We are a start-up that makes radio direction-finding boards. Our first customers, spectrum inspectors, need bearings from above roofs and trees, and today they have only a van with a mast. We want to put complete aircraft in their hands: a folding octocopter with retracting legs and a seven-element direction-finding array, carried to site by car and set up by one person. Later sales depend on these first units, so they must be easy to repair in the field, and we can't pay for much tooling before the first delivery.

The array needs an unobstructed view all round in flight, and the aircraft's own electronics must not mask weak signals. It flies on dry days up to 40 °C and lands on grass, gravel and flat roofs.

Our two boards exist and cannot change. The tuner is 110 × 90 mm and the processor 110 × 80 mm. Each is 17.6 mm high with its heat sink and has M3 holes 5 mm in from the edges. They run on 12 V and draw 18 W together.

| Item | Target or limit |
|---|---|
| Volume | 40 a year |
| Width over spread blades | at most 1.6 m |
| Packed for the car | at most 750 × 750 × 800 mm |
| Take-off mass, complete | at most 12 kg |
| Hover on one 22.2 V pack | 12 minutes |
| One rotor stopped | still holds height |
| Signals of most interest | around 1 GHz |
| Clear height under the antennas, on the ground | at least 150 mm |
| Hard landing | 5 g; the direction finder stays on |
| Unfolding and folding | no tools |
| Factory cost without our two boards | at most €9,000 |
| Tooling before first delivery | at most €15,000 |

---

**What the air has to carry**

I start with mass, because it sets everything else. The direction finder with its cases comes to about 2.6 kg and a 22 Ah pack to 2.8 kg. Counting every lead and screw, my design mass is about 11.7 kg, an estimate still to be weighed.

Eight rotors can sit on eight arms or in pairs on four. Within 1.6 m, four pairs could have discs of about 650 mm against 430 mm for eight single ones. Even with the lower rotor in its partner's wash, the larger discs would save about 15% of the power. But each motor would need half as much torque again. At 158 g for a motor of the smaller size, the eight would gain about 0.6 kg, which takes back almost half of that saving. The blade moulds would also be half as long again, and tooling money is short. I choose eight arms. I take 381 mm folding propellers on a 1,045 mm circle. The closest rotor centres are 395 mm apart, which leaves about 16 mm between the tilted discs.

At 11.7 kg each rotor lifts 14.3 N. The ideal power for that disc is about 105 W. At 41% from pack to air, eight take 2,050 W. The pack holds 22.2 × 22 = 488 Wh, and nine tenths of it gives 12.9 minutes. A 15 Ah pack would save 0.9 kg but give only 10.

A propeller of this pitch needs roughly 0.023 N·m per newton. Hover takes 0.33 N·m against the 4114 motor's rated 0.35. Its 0.5 N·m peak gives about 22 N. I use 22 N for lift and 25 N as the structural load. The motor's lower ball bearing carries the thrust.

The arms rise 8°, which costs 1% of lift. The rotors also lean 3° sideways in turn, each in the sense of its own drag reaction. In hover that adds 14.3 × sin 3° × 0.52 m = 0.39 N·m of yaw per rotor to the 0.33 from drag.

**Folding eight arms round an antenna**

Hinges on a 175 mm radius stand only 134 mm apart. Arms of 360 mm swung sideways would lie across two or three neighbours, so mine fold down round the cases and the array.

The hinge sits below the tube. Thrust therefore presses the root socket against its bracket, and the lock carries only the arm's own weight, on the ground, in landings and if its rotor stops. Full thrust makes 25 N × 360 mm = 9 N·m. Taken about 30 mm above the hinge, that is 300 N, or 17 MPa at the thread of an M4 screw in double shear.

The lock is a hand knob whose eccentric lip draws a tab on the socket inward. Its slope is at most 1.5/12.5 = 0.12, below the friction of nylon on nylon, so it stays put. A ball plunger clicks at both ends. A loose pin would be simpler, but it gets lost in grass. Rubber washers in the hinge brake an arm that is let go.

**Tubes that the antenna doesn't see**

Carbon tube is the obvious choice for arms and legs. It conducts, though, and the legs stand beside the dipoles whenever they are down. It also costs several times as much. I choose phenolic laminate for the hub plates, the arm tubes and the rails. A 5 g landing bends the skids to about 116 MPa, more than phenolic tube bears. So the skids and leg tubes are glass-fibre epoxy, which doesn't conduct either, ordered with at least 400 MPa in bending. The copper leads in the arms remain, and the bearing table must allow for them. The price is stiffness. An arm tube of 25 × 1.5 mm sees 25 N × 329 mm / 614 mm³ = 13 MPa, which is little, but at 7 GPa its end moves 5.5 mm. With about 0.3 kg out there the arm rings near 20 Hz, and the flight controller must be tuned round that.

**Legs that hold without their servos**

The array hangs below the cases, and its dipoles end 466 mm under the top plate. Legs of 590 mm at 23° put that plate 656 mm above the floor. In flight they swing 67° to level, more than 200 mm above the dipoles.

A 5 g landing at 11.7 kg puts 287 N on each skid, 230 mm outside the pivot: 66 N·m. A servo on the pivot would have to hold that with a 3.2 N·m stall. So I use a crank of 18 mm and a link of 29.2 mm that lie just past their straight line against a steel pin when the leg is down. The link takes 66 N·m / 27 mm = 2.4 kN and the servo can be off. Raising the leg needs at most about 0.6 N·m at the servo, against 1.1 rated, before the spring helps.

The leg bases, link and knuckle are milled 6061-T6. In that alloy the crank would reach about 248 MPa of its 276 MPa yield, so it is steel, hardened to a yield of at least 800 MPa. One beam ties both bases together, with dowels to carry the load and screws to hold the cheeks on them.

**The direction finder**

Half a wave at 1 GHz is 150 mm; a wide copper dipole on circuit board comes out shorter, and I make it 130 mm. Seven stand 174 mm apart, 0.58 of a wave, so the bearing table must sort out ambiguities. Each has its amplifier at the feed. Seven equal coaxial leads run up the hollow post to a switch board.

One large box would be lighter than three cases, but it would put the switching, the tuner and a noisy processor in one room. I stack three milled cases, painted but bare at the joints, with conductive foam squeezed from 1.5 to 1 mm at each joint. Soft pads lead the heat of the tuner and the processor into the metal above.

The stack hangs on four bolts whose washers rest on silicone above the battery tray. At 5 g each carries 130/4 = 33 N. If the rubber tears, a 20 mm washer still can't pass the 10 mm hole.

**Where the tooling money goes**

At 320 a year, root sockets and motor pods would each need a mould with slides. I print them in PA12 instead, with the tees, knobs and dipole brackets. Plates are routed and tubes are sawn, neither of which needs a tool of its own. I pay for moulds only for the 640 blades, one for each hand, in glass-filled nylon, and for the rubber skid caps.

**Leads, assembly and service**

The pack feeds a round distributor between the hub plates through a 250 A anti-spark plug. Each arm has its own fuse there. Two power and two pulse leads run through each arm, with a loop in the hub for the fold. Each speed controller lies on a finned cover under its motor, in the rotor's air, and is held to 26 A.

I build the hub from the bottom plate up: brackets, leg beam, distributor, deck and flight controller. Then come the legs, top plate, tray, direction finder and arms, and last the hub cover, locks, mast and battery. A hub cover with four screws opens all eight arm plugs, so a damaged arm comes off with its plugs and one hinge screw. Motors have their own plug. The battery slides in from the front, and two straps hold it. Its tray is whole in the middle, where a window would take almost half the bending strength.

**Check against the brief**

- Volume, 40 a year: met; no process here needs more.
- Width: met, 1,422 mm.
- Packed: met, about 670 × 570 × 700 mm with arms and mast folded and legs down.
- Mass: to be weighed. I estimate 11.7 kg, 0.3 kg under the limit. Hover in the heat leaves only about 0.1 kg of that for the stop switch, plug-in fuses and leg parts that must still grow.
- Hover: missed in the heat at the 12 kg limit. In mild air I get 12.9 minutes at 11.7 kg. At the 12 kg limit the power rises to about 2,130 W, and 440 Wh / 2,130 W still gives 12.4 minutes. The electronics draw nearly 30 W besides, which takes 0.2 minutes off both times. Air at 40 °C takes about 3% more power than at 20 °C, which leaves 12.3 minutes at 11.7 kg but only 11.8 at the limit. So the aircraft must stay under 11.8 kg or get larger propellers on longer arms. The power is an estimate, so hover must also be timed at the weighed mass.
- One rotor stopped: to be tested. Keeping roll and yaw balanced leaves about 5.6 rotors' worth, 123 N, against 115 N at 11.7 kg and 118 N at 12 kg. Little is left for gusts, and most of the other motors then run near 0.5 N·m against their rated 0.35. How long they bear that at 40 °C must be worked out before the test.
- 1 GHz, masking by our own electronics, and heat at 40 °C: to be tested.
- View all round: met, with the legs up more than 200 mm above the dipoles and the cases 36 mm above them. Only the array's own aluminium post and leads are among them, and the bearing table must allow for these too.
- Clear height: met, 190 mm.
- 5 g landing: not yet shown for the suspension. Its most stressed pieces are the rails, which also carry the battery: 69 N × 84 mm / 88 mm³ = 66 MPa. Their phenolic tube must be ordered with a bending strength safely above that, or they become glass-fibre epoxy like the skids. The legs must also bear 5 g on one skid at the 12 kg limit, which is 589 N. The skid tube then reaches about 238 MPa, the leg tube 201 MPa and the crank 509 MPa, which their materials bear. But the link takes 5.0 kN, and its screws, the knuckle, the printed tee, the pivot and the leg base must still be worked out for that. A whole leg comes off with two screws and its spring, but I count this as missed for the legs.
- No tools: met; knobs, blade keepers and mast collar all work by hand.
- Set-up by one person, and landing on grass, gravel and flat roofs: to be tried with the first aircraft.
- Customer's boards: met; each has its own case and bosses, and one 36 W converter gives them the 18 W that they draw together at 12 V.
- Cost and tooling: not costed; quotes for the parts and moulds must settle both before release. Phenolic laminate, printed nylon and only three moulded shapes serve both.

A single fuse for all the motors would drop the aircraft if it blew. With none, a short in an arm's leads could start a fire. So each arm has its own 40 A fuse on the distributor, well above the 26 A that its speed controller may draw. A bench test must show that it breaks a short safely, and before the pack's protection cuts off all eight; then only one rotor stops. A new fuse has to be soldered in, under the deck that carries the flight controller. That misses the easy field repair you ask for, so before release the fuses must become plug-in ones within reach under the hub cover.

Unplugging the battery is the only hard stop, and means reaching under turning blades. I count a safe stop as missed. The remote control must get a guarded switch that stops all speed controllers without the flight controller, and a lost radio link must not trip it. The circuit that cuts all eight pulse leads must still be worked out, and so must what happens when it fails itself.

The model that follows has neither the stop switch, nor the plug-in fuses, nor the leg parts still to be worked out for one skid. All three hold up its release, and so do the bench test of the fuses and the quotes.

design.py (build123d, millimetres) builds the pieces and their assembly, and ends with product, the parts list, where each made piece names the folder of its shop programs. Its other words: bodies: what moves as one, the first standing still; joins: how the copies of a body hold; joints: a tree, each at 0 in the pose drawn; stops: copies that meet at the end of a range; loops: pins that close a linkage; followers: pushed along until they touch; springs: their two ends; cables: drawn only; order: each copy with the way it comes from, and how far; show: about six seconds of the product at work; yearly: how many are made in a year; spec: the ratings, loads, sizes and flows of such a product; drives: what moves each axis; balances: it walks, flies, swims or balances. Part 1 of 4:

FILE: design.py
"""Folding octocopter with retracting legs and a seven-element direction-finding array. The nose points to -y."""

from math import acos, atan2, cos, degrees, dist, hypot, radians, sin, sqrt

from build123d import *


# ---------------------------------------------------------------- sizes
# Every screw in a metal thread that has no lock nut is set with medium thread locker
PITCH = {2: 0.4, 2.5: 0.45, 3: 0.5, 4: 0.7, 5: 0.8, 6: 1}
CLEAR = {2: 2.2, 2.5: 2.7, 3: 3.2, 4: 4.3, 5: 5.3}
BREAK = 0.5  # chamfers and lead-ins
THREAD_L, BOSS_THREAD, CASE_THREAD = 7, 6, 11  # depths of blind threads
PLATE, BOTTOM_PLATE = 2, 3
BOARD = 1.6
BOND, PRINT_BOND = 0.1, 0.4  # play in a bonded socket, machined and printed
SLIP = 0.03  # play of a reamed hole on its pin
PRESS, MAST_PRESS = 0.03, 0.02  # interference of pins and bushes
TUBE_D, TUBE_WALL = 25, 1.5
BOSS_D = 31  # sockets round the 25 mm tubes
RIVET_HOLE, RIVET_GRIP = 3.1, 4.5

# Hub; heights count from the top of the top plate
ARMS = 8
WHEELBASE = 1045
HUB_R = 168.5
HUB_NOTCH = 128
HUB_GAP = 40
FLOOR_Z = -PLATE - HUB_GAP
BELLY_Z = FLOOR_Z - BOTTOM_PLATE
ARM_ANGLES = [-90 + 360 / ARMS * (k + 0.5) for k in range(ARMS)]
FRONT_ARMS = (0, ARMS - 1)
WINDOW_R, WINDOW_W, WINDOW_L = 86, 20, 44
SLOT_R, SLOT_L, SLOT_W = 53, 26, 4
SEAM = 0.4  # round the hub's cover, whose rim runs through the windows
CLEAT, CLEAT_R, CLEAT_SCREWS = (32, 10, 4), 91, (-12, 2, 12)  # along the arm: one screw for the cover, two for the top plate
FEED_HOLE, PLUG_HOLE = 6, 2.7  # plated
OUTLET_BAYS, OUTLET_Y = (45, 90, 225), 3  # fused outlets of the distributor
ARM_FUSE, ARM_FUSE_R = (10, 3.1, 3.1), 30  # on the distributor, under the deck
BAY_R, BAY_HOLE, LEAD_BAYS = 92, 36, (90, 225, 315)
LEAD_HOLE, LEAD_HOLE_AT, BATTERY_LEAD = 32, (0, -7), 8  # battery leads, under the distributor
POST_R, STANDOFF = 31, 8
DISTRIBUTOR_D, DISTRIBUTOR_PAD_R, FEED_X = 116, 47, 8
PLUG, PLUG_POLE, PLUG_R = (26, 15.5, 8.2), 3.6, 57.5  # XT60PW, poles 7.2 apart
PLUG_TAB, PLUG_SLOT = (6, 6.75), (1.7, 0.6)  # its two retaining tabs and their plated slots
DECK_D = 78
DISTRIBUTOR_Z = FLOOR_Z + STANDOFF
DECK_Z = DISTRIBUTOR_Z + BOARD + STANDOFF
CONNECTOR_AT, CONNECTOR_SCREWS, CONNECTOR_L, CONNECTOR_DROP = (16, -104), 28, 44, 11
CONTROLLER, GYRO_PAD, PULSE_PLUG = (37, 54, 15), 2, (7, 5, 4)
CONTROLLER_Z = DECK_Z + PLATE + GYRO_PAD
POWER_UNIT = (28, 40, 10)
RC_RECEIVER = (24, 38, 12)
DATA_RADIO, RADIO_R = (44, 24, 12), 84
CAN_HUB, CAN_HUB_AT = (18, 12, 36), (18, 22)
LEG_CONTROLLER, LEG_CONTROLLER_AT = (36, 20, 10), (-112, -58)
AUX_AT = (0, 116)
ANTENNA_R, ANTENNA_HOLE, ANTENNA_D, ANTENNA_NUT = 143, 6.5, 9, 2  # whips that hang under the hub's fingers
DATA_ARM, DATA_WHIP, CONTROL_ARMS, CONTROL_WHIP = 3, 170, (4, 7), 110

# Arm hinge and lock
HINGE_R, HINGE_Z = 175, -36
EAR_R = 6
BRACKET_L, BRACKET_W = 17.5, 36
BRACKET_WINDOW, BRACKET_WINDOW_Z, FLANK_POCKET = (20, 22), 15, 1
BRACKET_SCREW = (154.5, 14)
BRACKET_PIN, BRACKET_PIN_D, BRACKET_PIN_L = (163, 13), 3, 8
LUG_W, LUG_PLAY, FORK_LEAD = 24, 0.4, 1
HINGE_BORE = 4 + SLIP
BRAKE_D, BRAKE_T, BRAKE_SQUEEZE = 10, 1.5, 0.25  # rubber washers in the lug brake a falling arm with 0.9 N m
BRAKE_RECESS = BRAKE_T - BRAKE_SQUEEZE - LUG_PLAY / 2
ROOT_Z = -18.5  # the tube's axis at the bracket's face
RISE = 8
FOLD = 90
SOCKET_L, SOCKET_FLOOR, SOCKET_RIVET = 35, 4, 22
LOCK_R, LOCK_TURN, LOCK_RESERVE = 162.5, 90, 15  # past the click, the reserve takes up 0.4 of print error or wear
TAB_R, TAB_W, TAB_TOP, TAB_PAD, CAM_THROW = 12.5, 16, 3.5, 14, 1.5
KNOB_L, KNOB_R, KNOB_H, LIP_R, LIP_SPAN = 21, 8.5, 14, 17.5, (-42, 17)
KNOB_FLOOR, KNOB_RECESS = 7.4, 10.4
KNOB_BORE, LOCK_HOLE = 5 + SLIP, 5.1
PLUNGER_R, PLUNGER_D, PLUNGER_L, PLUNGER_NOSE = 7.5, 4, 9, 2  # behind the knob's pivot; its nose stands above the top plate
BALL_D, BALL_STROKE, BALL_PRELOAD, CLICK = 2.5, 0.8, 0.1, 0.5  # the ball is pushed in by the click's height on leaving its seat
BALL_Z = PLUNGER_NOSE + BALL_STROKE - BALL_PRELOAD - BALL_D / 2
SHOULDER_D, SHOULDER_THREAD, LOCK_SHOULDER = 5, 5, 10
GROMMET_AT, POD_GROMMET_AT, ARM_LEADS, PULSE_LEADS, POWER_LEAD, PULSE_LEAD = 12, -43, (3.5, -3), (1, -1), 2.8, 1.2

# Motor pod; heights count from the tube's axis
LEAN = 3
POD_D, POD_BORE, POD_LOW, POD_TOP = 62, 55, -8, 2
POD_SCREW_R, POD_BOSS_D = 30, 10
POD_SEAT, POD_MOUTH, POD_RIVET = 35.5, 66, 53
DAMPER_D, DAMPER_NECK, DAMPER, DAMPER_FREE = 9, 6.5, 2, 2.4  # a grommet's flange, fitted and free; the motor's plate touches only rubber
SPACER_D, SPACER_L, POD_WASHER = 4.5, POD_TOP - POD_LOW + PLATE + 2 * DAMPER, 0.8  # the pod's screws clamp metal on metal
COVER_H, COVER_POCKET, COVER_FINS, COVER_RIM, FINS_D = 10, 4, 3.5, 7, 50
FIN_SLOTS, FIN_PITCH, FIN_SLOT = 5, 6, 3.4
PAD = 0.5
ESC_D, ESC_SCREW_Y, LAMP_HOLE = 53, 22.5, 6
ESC_Z = POD_LOW - COVER_POCKET + PAD
ESC_FEED, ESC_SIGNAL, ESC_PHASE = (-21.3, 6.5), (-24.3, 1.1), (8.5, 7)  # pads for the leads and the motor's plug
MOTOR_PLUG = (4.6, 20, 9)
MOTOR_Z = POD_TOP + DAMPER + PLATE
MOTOR_D, MOTOR_H, MOTOR_BASE_D, MOTOR_PCD = 46, 33, 40, 25
STATOR_D, STATOR_H, STATOR_Z, STATOR_SLOTS, POLES = 41, 14, 8, 24, 22
SHAFT_D, BEARING_D, BEARING_W, BEARING_Z = 4, 11, 4, (1, 20)  # 694 bearings
LEAD_R = 17

# Folding propeller
PROP_D, PROP_PITCH = 381, 132
PIVOT_Y, BAR_SCREW_Y, BAR_W, BAR_SLOT_Y = 23, 6, 10, (14.5, 12)
LOWER_BAR, UPPER_BAR, WASHER = 5, 3, 0.5
ROOT_D, ROOT_H = 11, 4
PIVOT_SLEEVE_D, PIVOT_SEAT, BLADE_EYE = 5, 1, 5.1  # each blade swings on a steel sleeve that is let into both bars and clamped
PIVOT_SLEEVE_L = ROOT_H + 2 * (WASHER + PIVOT_SEAT)
BAR_Z = MOTOR_Z + MOTOR_H
BLADE_Z = BAR_Z + LOWER_BAR + WASHER + ROOT_H / 2
UPPER_BAR_Z = BLADE_Z + ROOT_H / 2 + WASHER
BLADE_L = PROP_D / 2 - PIVOT_Y
# along the blade: place, chord, thickness, share of the full twist
BLADE_ROWS = [(3.5, 7, 3.2, 0), (8, 13, 3.2, 0.1), (14, 23, 3.1, 0.45), (21, 31, 3, 0.8), (30, 34, 2.8, 1), (45, 32, 2.5, 1), (65, 28, 2.2, 1),
              (90, 23.5, 1.9, 1), (115, 19, 1.6, 1), (140, 15, 1.4, 1), (BLADE_L, 10.5, 1.1, 1)]
TOE_IN = 6
KEEPER_AT, KEEPER_W, KEEPER_T, KEEPER_LOW, KEEPER_TOP = 137, 44, 20, -22, 56
KEEPER_SLOT, KEEPER_MOUTH, KEEPER_GRIP = (36, 9), 18, 1.5

# Arm; the wheelbase runs through the rotors' centres, which lean inward over their pods
ARM_L = round((WHEELBASE / 2 - HUB_R + BLADE_Z * sin(radians(RISE))) / cos(radians(RISE)))
ARM_TUBE_L = ARM_L - POD_SEAT - SOCKET_FLOOR
KEEPER_TRAVEL = ARM_L - KEEPER_AT - KEEPER_T / 2 - SOCKET_L

# Legs, the right one; x outward
LEG_L, SPLAY, RETRACT = 590, 23, 67
LEG_PIVOT, PIVOT_D, PIVOT_L, PIVOT_THREAD = (90, -100), 6, 40, 9.5
SKID_D, SKID_WALL, SKID_L = 16, 1.5, 460
CAP_D, CAP_L, CAP_END = 25, 30, 6
TEE_D, TEE_L, TEE_SEAT, TEE_TOP, TEE_RIVET, SKID_RIVET = 22, 64, 12, 48, 35, 23
KNUCKLE_R, KNUCKLE_NECK, KNUCKLE_SEAT, KNUCKLE_L, KNUCKLE_RIVET = 10, 31, 35, 68, 56
KNUCKLE_BORE, KNUCKLE_EYE, KNUCKLE_EYE_Z = PIVOT_D + 0.03, 13, -18
LEVER, LEVER_W, LEVER_ROOT = (17.5, -23.5), 7, -6
LEG_TUBE_L = LEG_L - KNUCKLE_SEAT - TEE_SEAT
CHEEK, CHEEK_GAP = 4, BOSS_D + 0.4
CHEEK_SCREWS, CHEEK_PIN = [(67.5, -70), (87.5, -70)], (67.5, -61.5)
TAIL_X, TAIL_H, TAIL_SCREW, TAIL_PIN = 16, 16, (34, -60), (24, -60)  # the rear cheek's tail takes the leg's moment into the web
CHEEK_PIN_D, CHEEK_PIN_L = 6, 8
BLOCK_W, BLOCK_H, BLOCK_SCREW, CLAMP_THREAD, CLAMP_RECESS = 30, 30, (11, 9), 24, (6, 3)
WEB = 4  # carries the legs' splay from block to block
RAIL_D, RAIL_WALL, RAIL_L, RAIL_X, RAIL_Z = 12, 1, 250, 77.5, -55  # 12 mm payload rails at 155 mm centres
RAIL_BORE, RAIL_CLEAR = RAIL_D + 0.05, RAIL_D + 0.4
CHEEK_WINDOW = [(73, -78), (86, -94), (113, -82)]
SLIT = 3
SERVO_AT, CRANK_R, LINK_L = (119, -68), 18, 29.2
CRANK_T, CRANK_W, JOURNAL_D, JOURNAL_L, BUSH_D, BUSH_L, BUSH_PLAY = 5.5, 13, 10, 18.6, 14, 16, 0.05
BUSH_FLANGE = (18, 1.5)
CRANK_SOCKET, CRANK_RECESS, CHIP_ROOM = (5.95, 3.3), (6.4, 4.5), 2  # diameter and depth
SOCKET_CORE = 5.3  # drilled before the spline is broached
LINK_T, LINK_W = 5.8, 13
LINK_PIN_D, LINK_SHOULDER, LINK_THREAD = 8, 6, 6  # shoulder screws with an M6 thread
SERVO_HOLES = [(x, y) for x in (-34.85, 14.65) for y in (-5, 5)]  # standard servo, 49.5 x 10
SERVO_MIDDLE, SERVO_BODY, SERVO_EAR = -10.1, (40.4, 20), 2.5
MOUNT, MOUNT_FLOOR, MOUNT_RELIEF = (58.5, 22, 23.5), BUSH_L - CHEEK, (7, 2)
SPLINE_D, SPLINE_TEETH, SPLINE_DEPTH, SPLINE_TOP = 5.9, 25, 0.3, 15.4  # 25T servo spline
STOP_D, STOP_L, STOP_ALONG = 4, 10, 14
SPRING_POST, SPRING_POST_D, SPRING_GROOVE = (136, -74), 7, 4.6
SPRING_EYE, SPRING_D, SPRING_WIRE, SPRING_COIL = (20, -180), 8, 0.9, 97
COLLAR_H, COLLAR_EARS = 14, 9
TOP = CAP_D / 2 + LEG_L * cos(radians(SPLAY)) - LEG_PIVOT[1]  # the top plate above the floor

# Payload frame and battery
HANGER_Y, HANGER_T, HANGER_FEET, HANGER_CLAMP = 100, 6, (-1, 11), -11.5
HANGER_JAW, HANGER_BACK, HANGER_WINDOW = (-16, -9, 8), -7, (11.5, -29)  # the jaw's tip, underside and top
TRAY_Z, TRAY_L, TRAY_WAIST, TRAY_WINDOW_Y = -150, 250, 60, 82
TRAY_BAR, TRAY_BAR_Y, TRAY_BAR_SCREW = (140, 10, 8), 118, 55
ISOLATOR_X, ISOLATOR_D, ISOLATOR_H, OUTRIGGER_R = 114, 24, 18, 14
ISOLATOR_NECK, CUSHION_D, CUSHION_H, CUSHION_SQUEEZE = 10, 20, 8, 1  # the payload hangs on bolts whose washers rest on cushions above the tray
HANG_SPACER_D, HANG_WASHER = 6, 1.25
HANG_SPACER_L = ISOLATOR_H + PLATE + CUSHION_H - CUSHION_SQUEEZE
BATTERY, BATTERY_PAD = (96, 220, 62), (66, 30, 1)  # passes between the leg bases and the front antenna
BATTERY_Z = TRAY_Z + BATTERY_PAD[2]
STRAP_Y, STRAP_W, STRAP_T = 45, 20, 1.5

# Cases of the direction finder
CASE_WALL, CASE_FLOOR, CASE_R, CASE_CORNER, CASE_SCREW = 2.5, 2, 8, 18, 7.5
PROCESSOR_CASE, RECEIVER_CASE, SWITCH_CASE = (180, 220, 38), (145, 150, 44), (145, 150, 46)
LID_Z = TRAY_Z - PLATE - ISOLATOR_H - PLATE
PROCESSOR_Z = LID_Z - PROCESSOR_CASE[2]
RECEIVER_Z = PROCESSOR_Z - RECEIVER_CASE[2]
SWITCH_Z = RECEIVER_Z - SWITCH_CASE[2]
CASE_BOSS_D, CASE_PAD_H, BOARD_EDGE = 8, 8, 5
SINK_H, HEAT_PAD, HEAT_GAP = 16, (30, 30, 2), 1.7  # soft pads lead the boards' heat into the metal above
GASKET, GASKET_GAP = 1.5, 1  # conductive foam on each rim; pads round the screws set its squeeze
LID_PAD_D, LID_PILLAR, SPIGOT_D, SPIGOT_H, SPIGOT_SEAT = 5.5, 5.5, 8, 1, 8.1  # the lower cases' pads enter the floor above
# Boards: width, depth, centre along y, height of their bosses
PROCESSOR = (110, 80, -35, PROCESSOR_CASE[2] - HEAT_GAP - SINK_H - BOARD)
TUNER = (110, 90, -10, RECEIVER_CASE[2] - HEAT_GAP - SINK_H - BOARD)
SWITCH_BOARD = (100, 90, 0, 11)
CONVERTER, CONVERTER_AT = (60, 36, 18), (-22, 70)
SWITCH_HEADER, SWITCH_INLET_R = (30, 39), 27
SWITCH_OUTLETS = [(-8, 38), (-6, -41), (-5, -21), (5, -21)]  # channels A and B, calibration tone and its return
HARNESS_AT, HARNESS_HOLE, PILLAR_HOLE = (38, 52), 14, 5
SMA_D, SMA_PITCH = 6.35, 0.706  # SMA, 1/4-36 UNS
PROCESSOR_PORTS, RECEIVER_PORTS, SWITCH_PORTS = [-46], [45, 32, 19, 6], [-42, -29, -16, -3]
PORT_Z = 22
INLET_X, INLET_D, INLET_PITCH = -22, 12, 1  # M12 power and data inlet

# Array
ELEMENTS = 7
ELEMENT_ANGLES = [90 + 360 / ELEMENTS * k for k in range(ELEMENTS)]
RING_D, RING_T, RING_Z = 350, 3, -429
OPENING_R, OPENING_D, COAX_R, COAX_HOLE, TIE_R, TIE_HOLE = 120, 84, 64, 10, 42, 8
POST_D, POST_WALL, POST_BORE = 22, 1.5, 16
FLANGE_D, FLANGE_T, FLANGE_BOSS_D, FLANGE_H, FLANGE_SCREW_R, FLANGE_RIVET = 54, 4, 28, 22, 21, 15
POST_L = SWITCH_Z - RING_Z - 2 * FLANGE_T
DIPOLE_R, DIPOLE_Z = 165, 28
DIPOLE_H, DIPOLE_W, STEM_L, STEM_H, DIPOLE_SCREW = 130, 12, 30, 28, (6, 9.5)
DIPOLE_JACK = 5
HOLDER_T, HOLDER_SCREWS = 9, (155, 169)

# Mast
MAST_Y, MAST_H, MAST_TURN = -108, 236, 120  # turned so that it folds across the hub
FOOT_D, FOOT_T, FOOT_SCREW_R, FOOT_BOSS_D, FOOT_BOSS_H = 28, 4, 10, 14, 7
FORK_D, TONGUE, TONGUE_R, MAST_PIN_Z, MAST_PIN_D = 10, 4, 4, 14, 2
STUB_SHOULDER, STUB_TOP, STUB_PITCH, ROD_SEAT = 6.5, 28, 1.5, 12
SLEEVE_D, SLEEVE_L, SLEEVE_THREAD, SLEEVE_LIFT = 15, 23, 8, 24
ROD_D = 5
SEAT_D, SEAT_H, SEAT_RIM, SEAT_FLOOR = 26, 14, 2, 4
MAST_PLAY = 0.1
DISC_D, DISC_H = 54, 11
ROD_Z = MAST_PIN_Z + STUB_TOP - ROD_SEAT
ROD_L = MAST_H - SEAT_FLOOR - ROD_Z
FERRITE_Z, FERRITE_D, FERRITE_L = 165, 10, 34

LOW = (Align.CENTER, Align.CENTER, Align.MIN)
HIGH = (Align.CENTER, Align.CENTER, Align.MAX)


# ---------------------------------------------------------------- helpers
def turned(point, angle):
    a = radians(angle)
    return (point[0] * cos(a) - point[1] * sin(a), point[0] * sin(a) + point[1] * cos(a))


def ring_of(radius, count, start=0):
    return [turned((radius, 0), start + 360 / count * k) for k in range(count)]


def four(x, y, centre=0):
    return [(i * x, centre + j * y) for i in (-1, 1) for j in (-1, 1)]


def rounded(corners):
    """A polygon through (x, y, corner radius)."""
    with BuildSketch() as shape:
        with BuildLine():
            Polyline(*[c[:2] for c in corners], close=True)
        make_face()
        for radius in sorted({c[2] for c in corners} - {0}):
            fillet([v for v in shape.vertices() if any(c[2] == radius and dist(c[:2], (v.X, v.Y)) < 1e-4 for c in corners)], radius)
    return shape.sketch


def bore(d, depth):
    """A hole down from each current location."""
    Cylinder(d / 2, depth, align=HIGH, mode=Mode.SUBTRACT)


def tapped(d, depth):
    """A blind thread down from each current location, drilled three pitches deeper."""
    bore(d, depth)
    bore(d - PITCH[d], depth + 3 * PITCH[d])


def lead_in(d):
    """A chamfer at the mouth of a hole that goes down from each current location."""
    Cone(d / 2, d / 2 + BREAK, BREAK, align=HIGH, mode=Mode.SUBTRACT)


def spline(d):
    """The outline of a servo's output spline."""
    return [turned((d / 2 - SPLINE_DEPTH * (k % 2), 0), 180 / SPLINE_TEETH * k) for k in range(2 * SPLINE_TEETH)]


def facing(origin, normal):
    return Plane(origin, z_dir=normal).location


def turned_from(profile):
    """A solid of revolution about z through (radius, z)."""
    with BuildPart() as solid:
        with BuildSketch(Plane.XZ):
            with BuildLine():
                Polyline(*profile, close=True)
            make_face()
        revolve(axis=Axis.Z)
    return solid.part


def tube(d, wall, length, rivets=()):
    """A tube along z; each rivet hole is (z, angle) and goes through one wall."""
    with BuildPart() as part:
        with BuildSketch():
            Circle(d / 2)
            Circle(d / 2 - wall, mode=Mode.SUBTRACT)
        extrude(amount=length)
        for z, angle in rivets:
            with Locations(facing((*turned((d / 2, 0), angle), z), (*turned((1, 0), angle), 0))):
                bore(RIVET_HOLE, 2 * wall)
    return part.part


# The leg's four-bar linkage: with the leg down, the crank lies just past the straight line from servo to lever
LEVER_AT = tuple(p + q for p, q in zip(LEG_PIVOT, turned(LEVER, SPLAY)))


def crank_angle(lever, side):
    reach = dist(SERVO_AT, lever)
    return degrees(atan2(lever[1] - SERVO_AT[1], lever[0] - SERVO_AT[0]) + side * acos((CRANK_R**2 + reach**2 - LINK_L**2) / (2 * CRANK_R * reach)))


CRANK_DOWN = crank_angle(LEVER_AT, 1)
SERVO_TRAVEL = CRANK_DOWN - crank_angle([p + q for p, q in zip(LEG_PIVOT, turned(LEVER, SPLAY + RETRACT))], -1)
CRANK_PIN = tuple(p + q for p, q in zip(SERVO_AT, turned((CRANK_R, 0), CRANK_DOWN)))
STOP_AT = tuple(p + q for p, q in zip(SERVO_AT, turned((STOP_ALONG, (CRANK_W + STOP_D) / 2), CRANK_DOWN)))
SPRING_LOW = tuple(p + q for p, q in zip(LEG_PIVOT, turned(SPRING_EYE, SPLAY)))
SPRING_L = dist(SPRING_LOW, SPRING_POST)
WEB_HOLE = (0, BELLY_Z - BLOCK_H / 2)
CHEEK_SERVO_HOLES = [(SERVO_AT[0] - x, SERVO_AT[1] + y) for x, y in SERVO_HOLES]

BRACKET_HOLES = [turned((BRACKET_SCREW[0], s * BRACKET_SCREW[1]), a) for a in ARM_ANGLES for s in (-1, 1)]
BRACKET_PINS = [turned((BRACKET_PIN[0], s * BRACKET_PIN[1]), a) for a in ARM_ANGLES for s in (-1, 1)]
PLUNGER_HOLES = ring_of(LOCK_R - PLUNGER_R, ARMS, ARM_ANGLES[0])
COVER_HOLES, *CLEAT_HOLES = ([turned((CLEAT_R + x, 0), a) for a in ARM_ANGLES[::2]] for x in CLEAT_SCREWS)
CLEAT_HOLES = sum(CLEAT_HOLES, [])
ANTENNAS = [turned((ANTENNA_R, 0), ARM_ANGLES[k]) for k in (DATA_ARM, *CONTROL_ARMS)]
BLOCK_HOLES = [(s * RAIL_X + x, y) for s in (1, -1) for x, y in four(*BLOCK_SCREW)]
CONNECTOR_HOLES = [(CONNECTOR_AT[0] + s * CONNECTOR_SCREWS / 2, CONNECTOR_AT[1]) for s in (-1, 1)]
STACK_POSTS = ring_of(POST_R, 4, 45)
FOOT_HOLES = ring_of(FOOT_SCREW_R, 3, -90)
POD_HOLES = ring_of(POD_SCREW_R, 4, 45)
MOTOR_HOLES = ring_of(MOTOR_PCD / 2, 4, 45)
HANGER_HOLES = [p for foot in HANGER_FEET for p in four(RAIL_X + foot, HANGER_Y)]
ISOLATORS = four(ISOLATOR_X, HANGER_Y)
TRAY_BAR_HOLES = four(TRAY_BAR_SCREW, TRAY_BAR_Y)
TRAY_WINDOWS = [(0, s * TRAY_WINDOW_Y) for s in (-1, 1)]
STRAP_SLOTS = four((BATTERY[0] + STRAP_T) / 2, STRAP_Y)
FLANGE_HOLES = ring_of(FLANGE_SCREW_R, 4, 45)
HOLDER_HOLES = [(r, -(BOARD + HOLDER_T) / 2) for r in HOLDER_SCREWS]


def pillars(case):
    return four(case[0] / 2 - CASE_SCREW, case[1] / 2 - CASE_SCREW)


MID_PILLARS = [(i * (PROCESSOR_CASE[0] / 2 - LID_PILLAR), j * (PROCESSOR_CASE[1] / 2 - LID_PILLAR)) for i, j in ((1, 0), (0, 1), (-1, 0), (0, -1))]
LID_HOLES = pillars(PROCESSOR_CASE) + MID_PILLARS


def sinks(board):
    return [(s * (board[0] / 4 - 4), board[2]) for s in (-1, 1)]


def pulse_socket(angle):
    """Where an arm's bearing leaves the flight controller's case, and the way that this face looks."""
    x, y = turned((1, 0), angle)
    reach = min(CONTROLLER[0] / 2 / abs(x), CONTROLLER[1] / 2 / abs(y))
    return Pos(reach * x, reach * y, CONTROLLER[2] / 2) * Rot(0, 0, 90 * round(angle / 90))


def board_holes(board):
    return four(board[0] / 2 - BOARD_EDGE, board[1] / 2 - BOARD_EDGE, board[2])


# ---------------------------------------------------------------- hub
def hub_outline():
    half = radians(180 / ARMS)
    root_y = BRACKET_W / 2 + 2
    root_x = (HUB_NOTCH - root_y * sin(half)) / cos(half)
    finger = [(root_x, -root_y, 10), (HUB_R, -BRACKET_W / 2, 2), (HUB_R, BRACKET_W / 2, 2), (root_x, root_y, 10)]
    return rounded([(*turned(c, a), c[2]) for a in ARM_ANGLES for c in finger])


def make_top_plate():
    with BuildPart() as plate:
        with BuildSketch():
            add(hub_outline())
            Circle(WINDOW_R + SEAM / 2, mode=Mode.SUBTRACT)
            with PolarLocations(WINDOW_R, ARMS):
                RectangleRounded(WINDOW_W, WINDOW_L, 6, mode=Mode.SUBTRACT)
            with PolarLocations(LOCK_R, ARMS, ARM_ANGLES[0]):
                Circle(LOCK_HOLE / 2, mode=Mode.SUBTRACT)
            with Locations(*PLUNGER_HOLES):
                Circle(CLEAR[PLUNGER_D] / 2, mode=Mode.SUBTRACT)
            with Locations(*BRACKET_HOLES, *CLEAT_HOLES, *[(x, MAST_Y + y) for x, y in FOOT_HOLES]):
                Circle(CLEAR[3] / 2, mode=Mode.SUBTRACT)
        extrude(amount=PLATE)
    return plate.part


def make_hub_cover():
    """Comes off with four screws and opens the arms' plugs, the flight controller and the deck over the arms' fuses."""
    with BuildPart() as cover:
        with BuildSketch():
            Circle(WINDOW_R - SEAM / 2)
            with PolarLocations(WINDOW_R, ARMS):
                RectangleRounded(WINDOW_W, WINDOW_L, 6, mode=Mode.SUBTRACT)
            with PolarLocations(SLOT_R, ARMS, ARM_ANGLES[0]):
                SlotOverall(SLOT_L, SLOT_W, mode=Mode.SUBTRACT)  # for cable ties
            with Locations(*COVER_HOLES):
                Circle(CLEAR[3] / 2, mode=Mode.SUBTRACT)
        extrude(amount=PLATE)
    return cover.part


def make_cover_cleat():
    with BuildPart() as cleat:
        Box(*CLEAT, align=HIGH)
        with Locations(*[(x, 0) for x in CLEAT_SCREWS]):
            bore(3, CLEAT[2])
    return cleat.part


def make_bottom_plate():
    with BuildPart() as plate:
        with BuildSketch():
            add(hub_outline())
            with Locations(LEAD_HOLE_AT):
                Circle(LEAD_HOLE / 2, mode=Mode.SUBTRACT)
            with Locations(*[turned((BAY_R, 0), a) for a in LEAD_BAYS]):
                Circle(BAY_HOLE / 2, mode=Mode.SUBTRACT)
            with Locations(*BRACKET_HOLES, *BLOCK_HOLES, *CONNECTOR_HOLES, *STACK_POSTS):
                Circle(CLEAR[3] / 2, mode=Mode.SUBTRACT)
            with Locations(*BRACKET_PINS):
                Circle((BRACKET_PIN_D + SLIP) / 2, mode=Mode.SUBTRACT)
            with Locations(*ANTENNAS):
                Circle(ANTENNA_HOLE / 2, mode=Mode.SUBTRACT)
        extrude(amount=BOTTOM_PLATE)
    return plate.part


def make_avionics_deck():
    with BuildPart() as deck:  # covers the distributor
        with BuildSketch():
            Circle(DECK_D / 2)
            with Locations(*STACK_POSTS):
                Circle(CLEAR[3] / 2, mode=Mode.SUBTRACT)
        extrude(amount=PLATE)
    return deck.part


def make_distributor():
    with BuildPart() as board:
        with BuildSketch():
            Circle(DISTRIBUTOR_D / 2)
            with Locations((-FEED_X, 0), (FEED_X, 0)):
                Circle(FEED_HOLE / 2, mode=Mode.SUBTRACT)
            with Locations(*[turned((DISTRIBUTOR_PAD_R, s * PLUG_POLE), a) for a in ARM_ANGLES for s in (-1, 1)]):
                Circle(PLUG_HOLE / 2, mode=Mode.SUBTRACT)
            with PolarLocations(DISTRIBUTOR_PAD_R + PLUG_TAB[0], ARMS, ARM_ANGLES[0]):
                with Locations((0, -PLUG_TAB[1]), (0, PLUG_TAB[1])):
                    SlotOverall(*PLUG_SLOT, mode=Mode.SUBTRACT)
            with Locations(*STACK_POSTS):
                Circle(CLEAR[3] / 2, mode=Mode.SUBTRACT)
        extrude(amount=BOARD)
    return board.part


def make_arm_bracket():
    """Origin on the hinge's axis, x outward."""
    face, top = HUB_R - HINGE_R, HUB_GAP - EAR_R
    back = face - BRACKET_L
    with BuildPart() as bracket:
        with BuildSketch(Plane.XZ):
            add(rounded([(back, -EAR_R, 0), (0, -EAR_R, 0), (0, EAR_R, 0), (face, EAR_R, 0), (face, top, 0), (back, top, 0)]))
            Circle(EAR_R)
        extrude(amount=BRACKET_W / 2, both=True)
        with Locations((face, 0, 0)):
            Box(3 * EAR_R, LUG_W + LUG_PLAY, 3 * EAR_R, align=(Align.MIN, Align.CENTER, Align.CENTER), mode=Mode.SUBTRACT)
        with BuildSketch():  # lead-in at the ears' tips
            jaw = (LUG_W + LUG_PLAY) / 2
            Polygon((EAR_R - FORK_LEAD, -jaw), (EAR_R + FORK_LEAD, -jaw - 2 * FORK_LEAD), (EAR_R + FORK_LEAD, jaw + 2 * FORK_LEAD), (EAR_R - FORK_LEAD, jaw), align=None)
        extrude(amount=EAR_R, both=True, mode=Mode.SUBTRACT)
        with BuildSketch(Plane.YZ.offset(face)):  # cable way
            with Locations((0, BRACKET_WINDOW_Z)):
                RectangleRounded(*BRACKET_WINDOW, 5)
        extrude(amount=-BRACKET_L, mode=Mode.SUBTRACT)
        for side in (-1, 1):  # two shallow pockets leave a diagonal rib on each flank
            with BuildSketch(Plane.XZ.offset(side * BRACKET_W / 2)):
                add(rounded([(back + 2, top - 2, 1.6), (back + 2, 0, 1.6), (face - 3, top - 2, 1.6)]))
                add(rounded([(face - 2, -4, 1.6), (face - 2, top - 6, 1.6), (back + 3, -4, 1.6)]))
            extrude(amount=-side * FLANK_POCKET, mode=Mode.SUBTRACT)
        with Locations(facing((0, -BRACKET_W / 2, 0), (0, -1, 0))):
            bore(4, BRACKET_W)  # M4 in the far ear
            bore(HINGE_BORE, BRACKET_W / 2)
            lead_in(HINGE_BORE)
        with Locations(*[facing((BRACKET_SCREW[0] - HINGE_R, s * BRACKET_SCREW[1], z), (0, 0, z)) for s in (-1, 1) for z in (top, -EAR_R)]):
            tapped(3, THREAD_L)
        with Locations((LOCK_R - HINGE_R, 0, top), (LOCK_R - PLUNGER_R - HINGE_R, 0, top)):
            bore(4, top - BRACKET_WINDOW_Z)
        with Locations(facing((LOCK_R - PLUNGER_R - HINGE_R, 0, -EAR_R), (0, 0, -1))):  # the plunger and its driver come in here
            bore(CLEAR[PLUNGER_D], EAR_R + BRACKET_WINDOW_Z)
        with Locations(*[facing((BRACKET_PIN[0] - HINGE_R, s * BRACKET_PIN[1], -EAR_R), (0, 0, -1)) for s in (-1, 1)]):
            bore(BRACKET_PIN_D - PRESS, BRACKET_PIN_L - BOTTOM_PLATE + BREAK)
    return bracket.part


def make_lock_knob():
    """Origin on its pivot at the top plate, x outward. The lip's eccentric face draws the socket's tab home and locks itself.
    A plunger runs in a groove underneath: it stops the open knob, and its ball clicks into a seat at either end."""
    lift, handle, roof = 0.3, 2.2, TAB_TOP + 1
    groove, track, cone = PLUNGER_D + 0.5, BALL_Z + BALL_D / 2 - CLICK, BALL_Z + BALL_D / 2 * sqrt(2)
    shut, opened = 180, 180 - LOCK_TURN
    arc = Edge.make_circle(PLUNGER_R, start_angle=opened + degrees((groove - PLUNGER_D) / 2 / PLUNGER_R), end_angle=shut + LOCK_RESERVE)
    mouth, deep = cone - track, CLICK + 0.1
    fan = [turned((2 * LIP_R, 0), a) for a in LIP_SPAN]
    with BuildPart() as knob:
        with BuildSketch(Plane.XY.offset(roof)):
            Circle(LIP_R)
            add(rounded([(*fan[0], 0), (*fan[1], 0), (0, KNOB_R - 1, 0), (-2, 1 - KNOB_R, 0)]), mode=Mode.INTERSECT)
            Circle(KNOB_R)
            add(rounded([(0, -6.5, 0), (0, 6.5, 0), (-KNOB_L, 4, 3), (-KNOB_L, -4, 3)]))
        extrude(amount=KNOB_H - roof)
        fillet(knob.edges().group_by(Axis.Z)[-1], 1)
        with BuildSketch(Plane.XY.offset(lift)):  # lip
            Circle(LIP_R)
            add(rounded([(0, 0, 0), (*fan[0], 0), (*fan[1], 0)]), mode=Mode.INTERSECT)
            with Locations((0, -CAM_THROW)):
                Circle(TAB_R + 0.02, mode=Mode.SUBTRACT)
        extrude(amount=roof - lift)
        with BuildSketch(Plane.XY.offset(handle)):  # the handle clears the plate's screws
            add(rounded([(0, -5, 0), (0, 5, 0), (-KNOB_L, 4, 3), (-KNOB_L, -4, 3)]))
        extrude(amount=roof - handle)
        Cylinder(HUB_R - LOCK_R - 0.3, roof, align=LOW)
        with BuildSketch(Plane.XY.offset(lift)):  # skirt round the groove
            SlotArc(arc, groove + 2.6)
        extrude(amount=roof - lift)
        with BuildSketch():
            SlotArc(arc, groove)
        extrude(amount=track, mode=Mode.SUBTRACT)
        with BuildSketch(Plane.XZ):  # the locked seat runs on through the reserve; its 45 degree end takes 6 N at the handle
            add(rounded([(-PLUNGER_R + s * r, z, 0) for s, r, z in ((-1, mouth, track), (1, mouth, track), (1, mouth - deep, track + deep), (-1, mouth - deep, track + deep))]))
        revolve(axis=Axis.Z, revolution_arc=LOCK_RESERVE, mode=Mode.SUBTRACT)
        with Locations(*[(*turned((PLUNGER_R, 0), a), track) for a in (shut, opened)]):
            Cone(mouth, mouth - deep, deep, align=LOW, mode=Mode.SUBTRACT)
        with Locations((0, 0, KNOB_H)):
            bore(KNOB_RECESS, KNOB_H - KNOB_FLOOR)
            bore(KNOB_BORE, KNOB_H)
        with BuildSketch(Plane.XY.offset(KNOB_H)):  # cored handle
            with Locations((-8.5, 0), (-13, 0), (-17.5, 0)):
                RectangleRounded(3.3, 4.6, 1.2)
        extrude(amount=-7, mode=Mode.SUBTRACT)
    return knob.part


# ---------------------------------------------------------------- arm
def make_root_socket():
    """Origin on the hinge's axis, x outward; the tube rises out of it."""
    face = HUB_R - HINGE_R
    along = Pos(face, 0, ROOT_Z - HINGE_Z) * Rot(0, -RISE, 0)
    mouth = Plane(along * Plane.YZ.offset(SOCKET_L).location)
    heel = turned((SOCKET_L, -BOSS_D / 2 - 2), RISE)
    with BuildPart() as socket:
        with BuildSketch(mouth):
            Circle(BOSS_D / 2)
        extrude(amount=-SOCKET_L - 4)
        with BuildSketch(mouth):  # square jaw under the tube
            with Locations((0, -11)):
                RectangleRounded(BOSS_D - 1, 13, 1.5)
        extrude(amount=-SOCKET_L + 15)
        with BuildSketch(Plane.XZ):  # lug and gusset; its heel meets the bottom plate when the arm is folded
            Circle(EAR_R)
            add(rounded([(-EAR_R, 0, 0), (0, face, 0), (EAR_R + BOTTOM_PLATE, face, 0), (face + heel[0] - 1, ROOT_Z - HINGE_Z + heel[1] + 1, 0), (20, 16, 0), (-EAR_R, 16, 0)]))
        extrude(amount=LUG_W / 2, both=True)
        split(bisect_by=Plane.YZ.offset(face), keep=Keep.TOP)
        with BuildSketch(Plane.XY.offset(-HINGE_Z + TAB_TOP)):  # tab for the lock
            with Locations((LOCK_R - HINGE_R, -CAM_THROW)):
                Circle(TAB_R)
            with Locations((face + TAB_PAD / 2, 0)):
                Rectangle(TAB_PAD, TAB_W, mode=Mode.INTERSECT)
        extrude(amount=-TAB_TOP - 1)
        with BuildSketch(Plane.XY.offset(-HINGE_Z - 0.2)):  # pad under the tab
            add(rounded([(face, -TAB_W / 2, 0), (face + TAB_PAD, -TAB_W / 2, 3), (face + TAB_PAD, TAB_W / 2, 3), (face, TAB_W / 2, 0)]))
        extrude(amount=-7)
        with BuildSketch(Plane.XY.offset(face)):  # two pockets leave three ribs underneath
            with Locations((18.5, -5.5), (18.5, 5.5)):
                RectangleRounded(15, 7.5, 1.5)
        extrude(amount=EAR_R + 4, mode=Mode.SUBTRACT)
        with Locations(mouth):
            bore(TUBE_D + PRINT_BOND, SOCKET_L - SOCKET_FLOOR)
            bore(TUBE_D - 2 * TUBE_WALL, SOCKET_L + 4)
            lead_in(TUBE_D + PRINT_BOND)
        with Locations(along * facing((SOCKET_RIVET, BOSS_D, 0), (0, 1, 0))):
            bore(RIVET_HOLE, 2 * BOSS_D)
        with Locations(facing((0, LUG_W, 0), (0, 1, 0))):
            bore(HINGE_BORE, 2 * LUG_W)
        with Locations(*[facing((0, s * LUG_W / 2, 0), (0, s, 0)) for s in (-1, 1)]):
            bore(BRAKE_D + PRINT_BOND, BRAKE_RECESS)
            with Locations((0, 0, -BRAKE_RECESS)):
                lead_in(HINGE_BORE)
    return socket.part


def arm_tube_rivets(hand):
    return [(z, a + lean) for z, lean in ((SOCKET_RIVET - SOCKET_FLOOR, 0), (ARM_TUBE_L + POD_SEAT - POD_RIVET, hand * LEAN)) for a in (90, 270)]


def make_arm_tube_ccw():
    return tube(TUBE_D, TUBE_WALL, ARM_TUBE_L, arm_tube_rivets(1))


def make_arm_tube_cw():
    return tube(TUBE_D, TUBE_WALL, ARM_TUBE_L, arm_tube_rivets(-1))


def pod_outline(d):
    with BuildSketch() as outline:
        Circle(d / 2)
        with Locations(*POD_HOLES):
            Circle(POD_BOSS_D / 2)
        fillet([v for v in outline.vertices() if abs(v.Y) > 1 and abs(hypot(v.X, v.Y) - d / 2) < 1e-4], 4.5)
    return outline.sketch


def make_motor_pod():
    """Origin where the motor's axis meets the tube's; the tube comes from -x."""
    mouth = facing((-POD_MOUTH, 0, 0), (-1, 0, 0))
    with BuildPart() as pod:
        with BuildSketch(Plane.XY.offset(POD_LOW)):
            add(pod_outline(POD_D))
            add(rounded([(-20, -17, 0), (-20, 17, 0), (-POD_RIVET + 8, 12, 0), (-POD_RIVET + 8, -12, 0)]))  # neck
        extrude(amount=POD_TOP - POD_LOW)
        with Locations(mouth):
            Cylinder(BOSS_D / 2, POD_MOUTH - POD_SEAT + 2.5, align=HIGH)
        fillet([e for e in pod.edges().filter_by(GeomType.CIRCLE) if abs(e.arc_center.X + POD_MOUTH) < 1e-4], 1)
        with Locations(mouth):
            bore(TUBE_D + PRINT_BOND, POD_MOUTH - POD_SEAT)
            lead_in(TUBE_D + PRINT_BOND)
        with BuildSketch(Plane.YZ.offset(-POD_SEAT)):  # cable way
            with Locations((0, (POD_LOW + POD_TOP) / 2)):
                RectangleRounded(15, 7, 2)
        extrude(amount=15, mode=Mode.SUBTRACT)
        with Locations((0, 0, POD_TOP)):
            bore(POD_BORE, POD_TOP - POD_LOW)
        with Locations(*[(x, y, POD_TOP) for x, y in POD_HOLES]):
            Cylinder(POD_BOSS_D / 2 - BREAK, POD_TOP - POD_LOW, align=HIGH)
            bore(SPACER_D + PRINT_BOND, POD_TOP - POD_LOW)
        with Locations(facing((-POD_RIVET, BOSS_D, 0), (0, 1, 0))):
            bore(RIVET_HOLE, 2 * BOSS_D)
    return pod.part


def make_motor_plate():
    with BuildPart() as plate:
        with BuildSketch():
            add(pod_outline(POD_D))
            Circle(5, mode=Mode.SUBTRACT)
            with PolarLocations(LEAD_R + 0.5, 4):  # phase leads and cooling air
                SlotOverall(13, 6, rotation=90, mode=Mode.SUBTRACT)
            with Locations(*POD_HOLES):
                Circle(DAMPER_NECK / 2, mode=Mode.SUBTRACT)
            with Locations(*MOTOR_HOLES):
                Circle(CLEAR[3] / 2, mode=Mode.SUBTRACT)
        extrude(amount=PLATE)
    return plate.part


def make_controller_cover():
    """Finned heat sink that closes the pod from below; its rim lies on z = 0."""
    with BuildPart() as cover:
        extrude(pod_outline(POD_D - 2), amount=COVER_RIM, dir=(0, 0, -1))
        Cylinder(FINS_D / 2, COVER_H, align=HIGH)
        bore(POD_BORE - 1, COVER_POCKET)
        bore(LAMP_HOLE, COVER_H)
        with Locations(*POD_HOLES):
            bore(3, COVER_H)
        with Locations((0, -ESC_SCREW_Y), (0, ESC_SCREW_Y)):
            bore(2, COVER_H)
        with Locations((0, 0, -COVER_H)):
            with GridLocations(0, FIN_PITCH, 1, FIN_SLOTS):
                Box(POD_D, FIN_SLOT, COVER_FINS, align=LOW, mode=Mode.SUBTRACT)
    return cover.part


def controller_disc(thickness, centre_hole=0):
    with BuildPart() as disc:
        with BuildSketch():
            Circle(ESC_D / 2)
            with Locations((0, -ESC_SCREW_Y), (0, ESC_SCREW_Y)):
                Circle(CLEAR[2] / 2, mode=Mode.SUBTRACT)
            if centre_hole:
                Circle(centre_hole / 2, mode=Mode.SUBTRACT)
        extrude(amount=thickness)
    return disc.part


def make_thermal_pad():
    return controller_disc(PAD, LAMP_HOLE)


def make_speed_controller():
    return controller_disc(BOARD)


def blade_bar(thickness, boss, slot_y, slot_l, holes, seats):
    """seats: 1 if the sleeves stand on its upper face, -1 if they meet its underside."""
    with BuildPart() as bar:
        with BuildSketch() as outline:
            SlotCenterToCenter(2 * PIVOT_Y, BAR_W, rotation=90)
            Circle(boss / 2)
            fillet([v for v in outline.vertices() if abs(v.Y) > 1 and abs(hypot(v.X, v.Y) - boss / 2) < 1e-4], 5)
            with Locations((0, -slot_y), (0, slot_y)):
                SlotOverall(slot_l, 4.6, rotation=90, mode=Mode.SUBTRACT)
            for y, d in holes:
                with Locations((0, y)):
                    Circle(d / 2, mode=Mode.SUBTRACT)
        extrude(amount=thickness)
        with Locations(*[facing((0, s * PIVOT_Y, thickness * (seats > 0)), (0, 0, seats)) for s in (-1, 1)]):
            bore(PIVOT_SLEEVE_D + BOND, PIVOT_SEAT)
    return bar.part


def make_lower_bar():
    return blade_bar(LOWER_BAR, 20, BAR_SLOT_Y[0], 8, [(0, SHAFT_D + 0.1), *[(s * y, d) for s in (-1, 1) for y, d in ((BAR_SCREW_Y, CLEAR[3]), (PIVOT_Y, 3))]], 1)


def make_upper_bar():
    return blade_bar(UPPER_BAR, 16, BAR_SLOT_Y[1], 13, [(s * PIVOT_Y, CLEAR[3]) for s in (-1, 1)], -1)


def blade_twist(x, share):
    return share * degrees(atan2(PROP_PITCH, radians(360) * (x + PIVOT_Y)))


def make_blade_ccw():
    """Origin on the pivot, span along x, leading edge toward +y. Blades are paired within 0.02 g, and each rotor is balanced on its motor."""
    with BuildPart() as blade:
        for x, chord, thick, share in BLADE_ROWS:
            with BuildSketch(Plane.YZ.offset(x)):
                with BuildLine():
                    edge, camber = 0.25, 0.15 * thick * share
                    top = [(0.5, edge), (0.42, 0.36 * thick + camber / 2), (0.18, 0.5 * thick + camber), (-0.2, 0.4 * thick + camber), (-0.5, edge)]
                    under = [(0.5, -edge), (0.42, -0.36 * thick + camber / 2), (0.18, -0.5 * thick + camber), (-0.2, -0.4 * thick + camber), (-0.5, -edge)]
                    top, under = ([turned((u * chord, v), blade_twist(x, share)) for u, v in side] for side in (top, under))
                    Spline(*top)
                    Line(top[-1], under[-1])
                    Spline(*under[::-1])
                    Line(under[0], top[0])
                make_face()
        loft()
        Cylinder(ROOT_D / 2, ROOT_H)
        Cylinder(BLADE_EYE / 2, ROOT_H, mode=Mode.SUBTRACT)
    return blade.part


def make_blade_cw():
    with BuildPart() as blade:
        add(mirror(make_blade_ccw(), Plane.XZ, mode=Mode.PRIVATE))
    return blade.part


def make_keeper():
    """Foam block, origin on the tube's axis, y up."""
    with BuildPart() as keeper:
        with BuildSketch():
            w, chin = KEEPER_W / 2, TUBE_D / 2 + 7
            add(rounded([(-chin, KEEPER_LOW, 8), (chin, KEEPER_LOW, 8), (w, KEEPER_TOP, 8), (-w, KEEPER_TOP, 8)]))
            Circle((TUBE_D - KEEPER_GRIP) / 2, mode=Mode.SUBTRACT)
            Rectangle(KEEPER_MOUTH, -2 * KEEPER_LOW, align=(Align.CENTER, Align.MAX), mode=Mode.SUBTRACT)
            with Locations((0, BLADE_Z)):
                RectangleRounded(*KEEPER_SLOT, 3, mode=Mode.SUBTRACT)
        extrude(amount=KEEPER_T)
    return keeper.part


# ---------------------------------------------------------------- legs
def make_leg_beam():
    """Two rail clamps and the web between them; origin midway between the rails' axes, which run along y."""
    top, half = BELLY_Z - RAIL_Z, CHEEK_GAP / 2
    rails = [(s * RAIL_X, 0) for s in (-1, 1)]
    with BuildPart() as beam:
        with BuildSketch(Plane.XZ):
            with Locations((0, top - BLOCK_H / 2)):
                Rectangle(2 * RAIL_X + BLOCK_W, BLOCK_H)
            with Locations(*rails):
                Circle(RAIL_BORE / 2, mode=Mode.SUBTRACT)
                Rectangle(SLIT, BLOCK_H, align=(Align.CENTER, Align.MAX), mode=Mode.SUBTRACT)
            with Locations((WEB_HOLE[0], WEB_HOLE[1] - RAIL_Z)):
                Circle(HARNESS_HOLE / 2, mode=Mode.SUBTRACT)  # for the right servo's lead
        extrude(amount=half, both=True)
        with Locations((0, -WEB, top)):
            Box(2 * RAIL_X - BLOCK_W, CHEEK_GAP, BLOCK_H, align=HIGH, mode=Mode.SUBTRACT)
        with Locations(*[facing((x, s * half, 0), (0, s, 0)) for x, _ in rails for s in (-1, 1)]):
            lead_in(RAIL_BORE)
        with Locations(*[(x, y, top) for x, y in BLOCK_HOLES]):
            tapped(3, THREAD_L)
        with Locations(*[facing((x, y, z - RAIL_Z), (0, y, 0)) for u, z in CHEEK_SCREWS for x, y in four(u, half)]):
            tapped(4, THREAD_L)
        with Locations(*[facing((x, y, CHEEK_PIN[1] - RAIL_Z), (0, y, 0)) for x, y in four(CHEEK_PIN[0], half)]):
            bore(CHEEK_PIN_D - PRESS, CHEEK_PIN_L - CHEEK + BREAK)
        for (x, z), d in ((TAIL_SCREW, 4), (TAIL_PIN, CHEEK_PIN_D - PRESS)):
            with Locations(*[facing((s * x, half, z - RAIL_Z), (0, 1, 0)) for s in (-1, 1)]):
                bore(d, WEB)
        with Locations(*[facing((s * (RAIL_X + BLOCK_W / 2), 0, -RAIL_D), (s, 0, 0)) for s in (-1, 1)]):  # clamp screws, sunk to let the cranks pass
            tapped(3, CLAMP_THREAD)
            bore(CLEAR[3], BLOCK_W / 2)
            bore(*CLAMP_RECESS)
    return beam.part


def cheek(outer, holes, tail=False):
    """A side plate of the leg base, flat, in the hub's x and z. Dowels carry its load; the screws hold it on them."""
    inner, top = RAIL_X - BLOCK_W / 2, BELLY_Z - 2
    root = [(inner, top, 8), (TAIL_X, TAIL_PIN[1] + TAIL_H / 2, 6), (TAIL_X, TAIL_PIN[1] - TAIL_H / 2, 6)] if tail else [(inner, top, 2)]
    holes = [((RAIL_X, RAIL_Z), RAIL_CLEAR), (LEG_PIVOT, PIVOT_D), (SPRING_POST, CLEAR[3]), (CHEEK_PIN, CHEEK_PIN_D + SLIP), *[(p, CLEAR[4]) for p in CHEEK_SCREWS], *holes]
    with BuildPart() as plate:
        with BuildSketch():
            add(rounded([*root, (inner, -76, 6), (LEG_PIVOT[0] - 3, LEG_PIVOT[1] - 14, 9), (131, -88, 10), (outer, -81, 4), (outer, top, 4)]))
            for at, d in holes:
                with Locations(at):
                    Circle(d / 2, mode=Mode.SUBTRACT)
            add(rounded([(*corner, 2.5) for corner in CHEEK_WINDOW]), mode=Mode.SUBTRACT)
        extrude(amount=CHEEK)
        for at, d in cheek_fits(tail):
            with Locations(facing((*at, CHEEK), (0, 0, 1)), facing((*at, 0), (0, 0, -1))):
                lead_in(d)
    return plate.part


def cheek_fits(tail):
    return [(LEG_PIVOT, PIVOT_D), (CHEEK_PIN, CHEEK_PIN_D + SLIP), *([(TAIL_PIN, CHEEK_PIN_D + SLIP), (SERVO_AT, BUSH_D + BUSH_PLAY)] if tail else [])]


def make_front_cheek():
    return cheek(144, [])


def make_rear_cheek():
    # The stop pin is pressed in until it is flush with the outer face, which lies on the press's table
    return cheek(160, [(SERVO_AT, BUSH_D + BUSH_PLAY), (STOP_AT, STOP_D - PRESS), (TAIL_PIN, CHEEK_PIN_D + SLIP), (TAIL_SCREW, CLEAR[4]), *[(p, 4) for p in CHEEK_SERVO_HOLES]], tail=True)

def make_servo_mount():
    """Origin on the crank's axis at the cheek. It carries the bush, and the servo on two ledges"""
    with BuildPart() as mount:
        with BuildSketch():
            with Locations((SERVO_MIDDLE, 0)):
                RectangleRounded(MOUNT[0], MOUNT[1], 2)
            Circle((BUSH_D - PRESS) / 2, mode=Mode.SUBTRACT)
            with Locations(*SERVO_HOLES):
                Circle(CLEAR[4] / 2, mode=Mode.SUBTRACT)
        extrude(amount=MOUNT[2])
        with Locations((SERVO_MIDDLE, 0, MOUNT_FLOOR)):
            Box(SERVO_BODY[0] + 0.6, MOUNT[1], MOUNT[2], align=LOW, mode=Mode.SUBTRACT)
        with Locations((SERVO_AT[0] - SPRING_POST[0], 0, 0)):  # clears the spring post's screw
            Box(MOUNT_RELIEF[0], MOUNT[1], MOUNT_RELIEF[1], align=LOW, mode=Mode.SUBTRACT)
        with Locations((0, 0, MOUNT_FLOOR)):
            lead_in(BUSH_D - PRESS)
    return mount.part


def make_crank():
    """Origin on its front face, the journal toward +z"""
    with BuildPart() as crank:
        with BuildSketch():
            with Locations((CRANK_R / 2, 0)):
                SlotCenterToCenter(CRANK_R, CRANK_W)
        extrude(amount=CRANK_T)
        Cylinder(JOURNAL_D / 2 - 0.02, CRANK_T + JOURNAL_L, align=LOW)
        chamfer(crank.edges().group_by(Axis.Z)[-1], BREAK)
        with BuildSketch(Plane.XY.offset(CRANK_T + JOURNAL_L)):
            Polygon(*spline(CRANK_SOCKET[0]), align=None)
        extrude(amount=-CRANK_SOCKET[1], mode=Mode.SUBTRACT)
        with Locations((0, 0, CRANK_T + JOURNAL_L)):
            bore(CLEAR[3], CRANK_T + JOURNAL_L)
            bore(SOCKET_CORE, CRANK_SOCKET[1] + CHIP_ROOM)
            lead_in(SOCKET_CORE)
        with Locations(facing((0, 0, 0), (0, 0, -1))):
            bore(*CRANK_RECESS)
        with Locations((CRANK_R, 0, CRANK_T)):
            bore(LINK_THREAD, CRANK_T)
    return crank.part


def make_link():
    with BuildPart() as link:
        with BuildSketch():
            with Locations((LINK_L / 2, 0)):
                SlotCenterToCenter(LINK_L, LINK_W)
            with Locations((0, 0), (LINK_L, 0)):
                Circle(LINK_PIN_D / 2, mode=Mode.SUBTRACT)
        extrude(amount=LINK_T)
    return link.part


def make_knuckle():
    """Origin on the leg's pivot; the leg points to -z."""
    with BuildPart() as knuckle:
        with BuildSketch(Plane.XZ):
            Circle(KNUCKLE_R)
            with Locations((0, -KNUCKLE_NECK / 2)):
                Rectangle(2 * KNUCKLE_R, KNUCKLE_NECK)
        extrude(amount=BOSS_D / 2, both=True)
        with BuildSketch(Plane.XZ):  # lever for the link
            add(rounded([(KNUCKLE_R, LEVER_ROOT, 0), (LEVER[0] + LINK_W / 2, LEVER[1] + 2, 4), (LEVER[0] + LINK_W / 2, -KNUCKLE_NECK, 3), (KNUCKLE_R, -KNUCKLE_NECK, 0)]))
        extrude(amount=LEVER_W / 2, both=True)
        with Locations((0, 0, -KNUCKLE_NECK)):
            Cylinder(BOSS_D / 2, KNUCKLE_L - KNUCKLE_NECK, align=HIGH)
        with Locations(facing((0, 0, -KNUCKLE_L), (0, 0, -1))):
            bore(TUBE_D + BOND, KNUCKLE_L - KNUCKLE_SEAT)
            lead_in(TUBE_D + BOND)
        for (x, z), d in (((0, 0), KNUCKLE_BORE), ((0, KNUCKLE_EYE_Z), KNUCKLE_EYE), (LEVER, LINK_THREAD), ((0, -KNUCKLE_RIVET), RIVET_HOLE)):
            with Locations(facing((x, BOSS_D, z), (0, 1, 0))):
                bore(d, 2 * BOSS_D)
        with Locations(*[facing((0, s * BOSS_D / 2, 0), (0, s, 0)) for s in (-1, 1)]):
            lead_in(KNUCKLE_BORE)
    return knuckle.part


LEG_TUBE_RIVETS = [(z, a) for z in (TEE_RIVET - TEE_SEAT, LEG_TUBE_L + KNUCKLE_SEAT - KNUCKLE_RIVET) for a in (90, 270)]
SKID_TUBE_L = SKID_L - 2 * CAP_END
SKID_RIVETS = [(SKID_TUBE_L / 2 + s * SKID_RIVET, 0) for s in (-1, 1)]
POST_RIVETS = [(z, 0) for z in (FLANGE_RIVET - FLANGE_T, POST_L + FLANGE_T - FLANGE_RIVET)]


def make_leg_tube():
    return tube(TUBE_D, TUBE_WALL, LEG_TUBE_L, LEG_TUBE_RIVETS)


def make_skid():
    return tube(SKID_D, SKID_WALL, SKID_TUBE_L, SKID_RIVETS)


def make_tee():
    """Origin on the skid's axis, which runs along y; the leg comes from +z."""
    with BuildPart() as tee:
        add(turned_from([(0, 0), (TEE_D / 2 - 1, 0), (BOSS_D / 2, TEE_SEAT + 2), (BOSS_D / 2, TEE_TOP - 1), (BOSS_D / 2 - 1, TEE_TOP), (0, TEE_TOP)]))
        half, r = TEE_L / 2, TEE_D / 2
        add(turned_from([(0, -half), (r - 1.5, -half), (r, 4 - half), (r, half - 4), (r - 1.5, half), (0, half)]), rotation=(90, 0, 0))
        with Locations((0, 0, TEE_TOP)):
            bore(TUBE_D + PRINT_BOND, TEE_TOP - TEE_SEAT)
            lead_in(TUBE_D + PRINT_BOND)
        with Locations(*[facing((0, s * half, 0), (0, s, 0)) for s in (-1, 1)]):
            bore(SKID_D + PRINT_BOND, half)
            lead_in(SKID_D + PRINT_BOND)
        with Locations(facing((0, BOSS_D, TEE_RIVET), (0, 1, 0))):
            bore(RIVET_HOLE, 2 * BOSS_D)
        with Locations(*[facing((TEE_D, s * SKID_RIVET, 0), (1, 0, 0)) for s in (-1, 1)]):
            bore(RIVET_HOLE, TEE_D)
    return tee.part


def make_skid_cap():
    """Origin at the tube's end, which comes from -z; two ribs bear on the ground."""
    r, hole, low = CAP_D / 2, SKID_D / 2 - 0.15, CAP_END - CAP_L
    with BuildPart() as cap:
        with BuildSketch(Plane.XZ):
            add(rounded([(0, 0, 0), (hole, 0, 0), (hole, low, 0), (r - 2.5, low, 0), (r, low + 3, 1), (r, low + 9, 1), (r - 1, low + 11, 1), (r, low + 13, 1), (r, 0, 3), (r - 5, CAP_END, 3), (0, CAP_END, 0)]))
        revolve(axis=Axis.Z)
    return cap.part


def make_spring_post():
    half, r, groove = CHEEK_GAP / 2, SPRING_POST_D / 2, SPRING_GROOVE / 2
    with BuildPart() as post:
        add(turned_from([(0, -half), (r, -half), (r, -1), (groove, -1), (groove, 1), (r, 1), (r, half), (0, half)]))
        with Locations(*[facing((0, 0, z), (0, 0, z)) for z in (-half, half)]):
            tapped(3, THREAD_L)
    return post.part
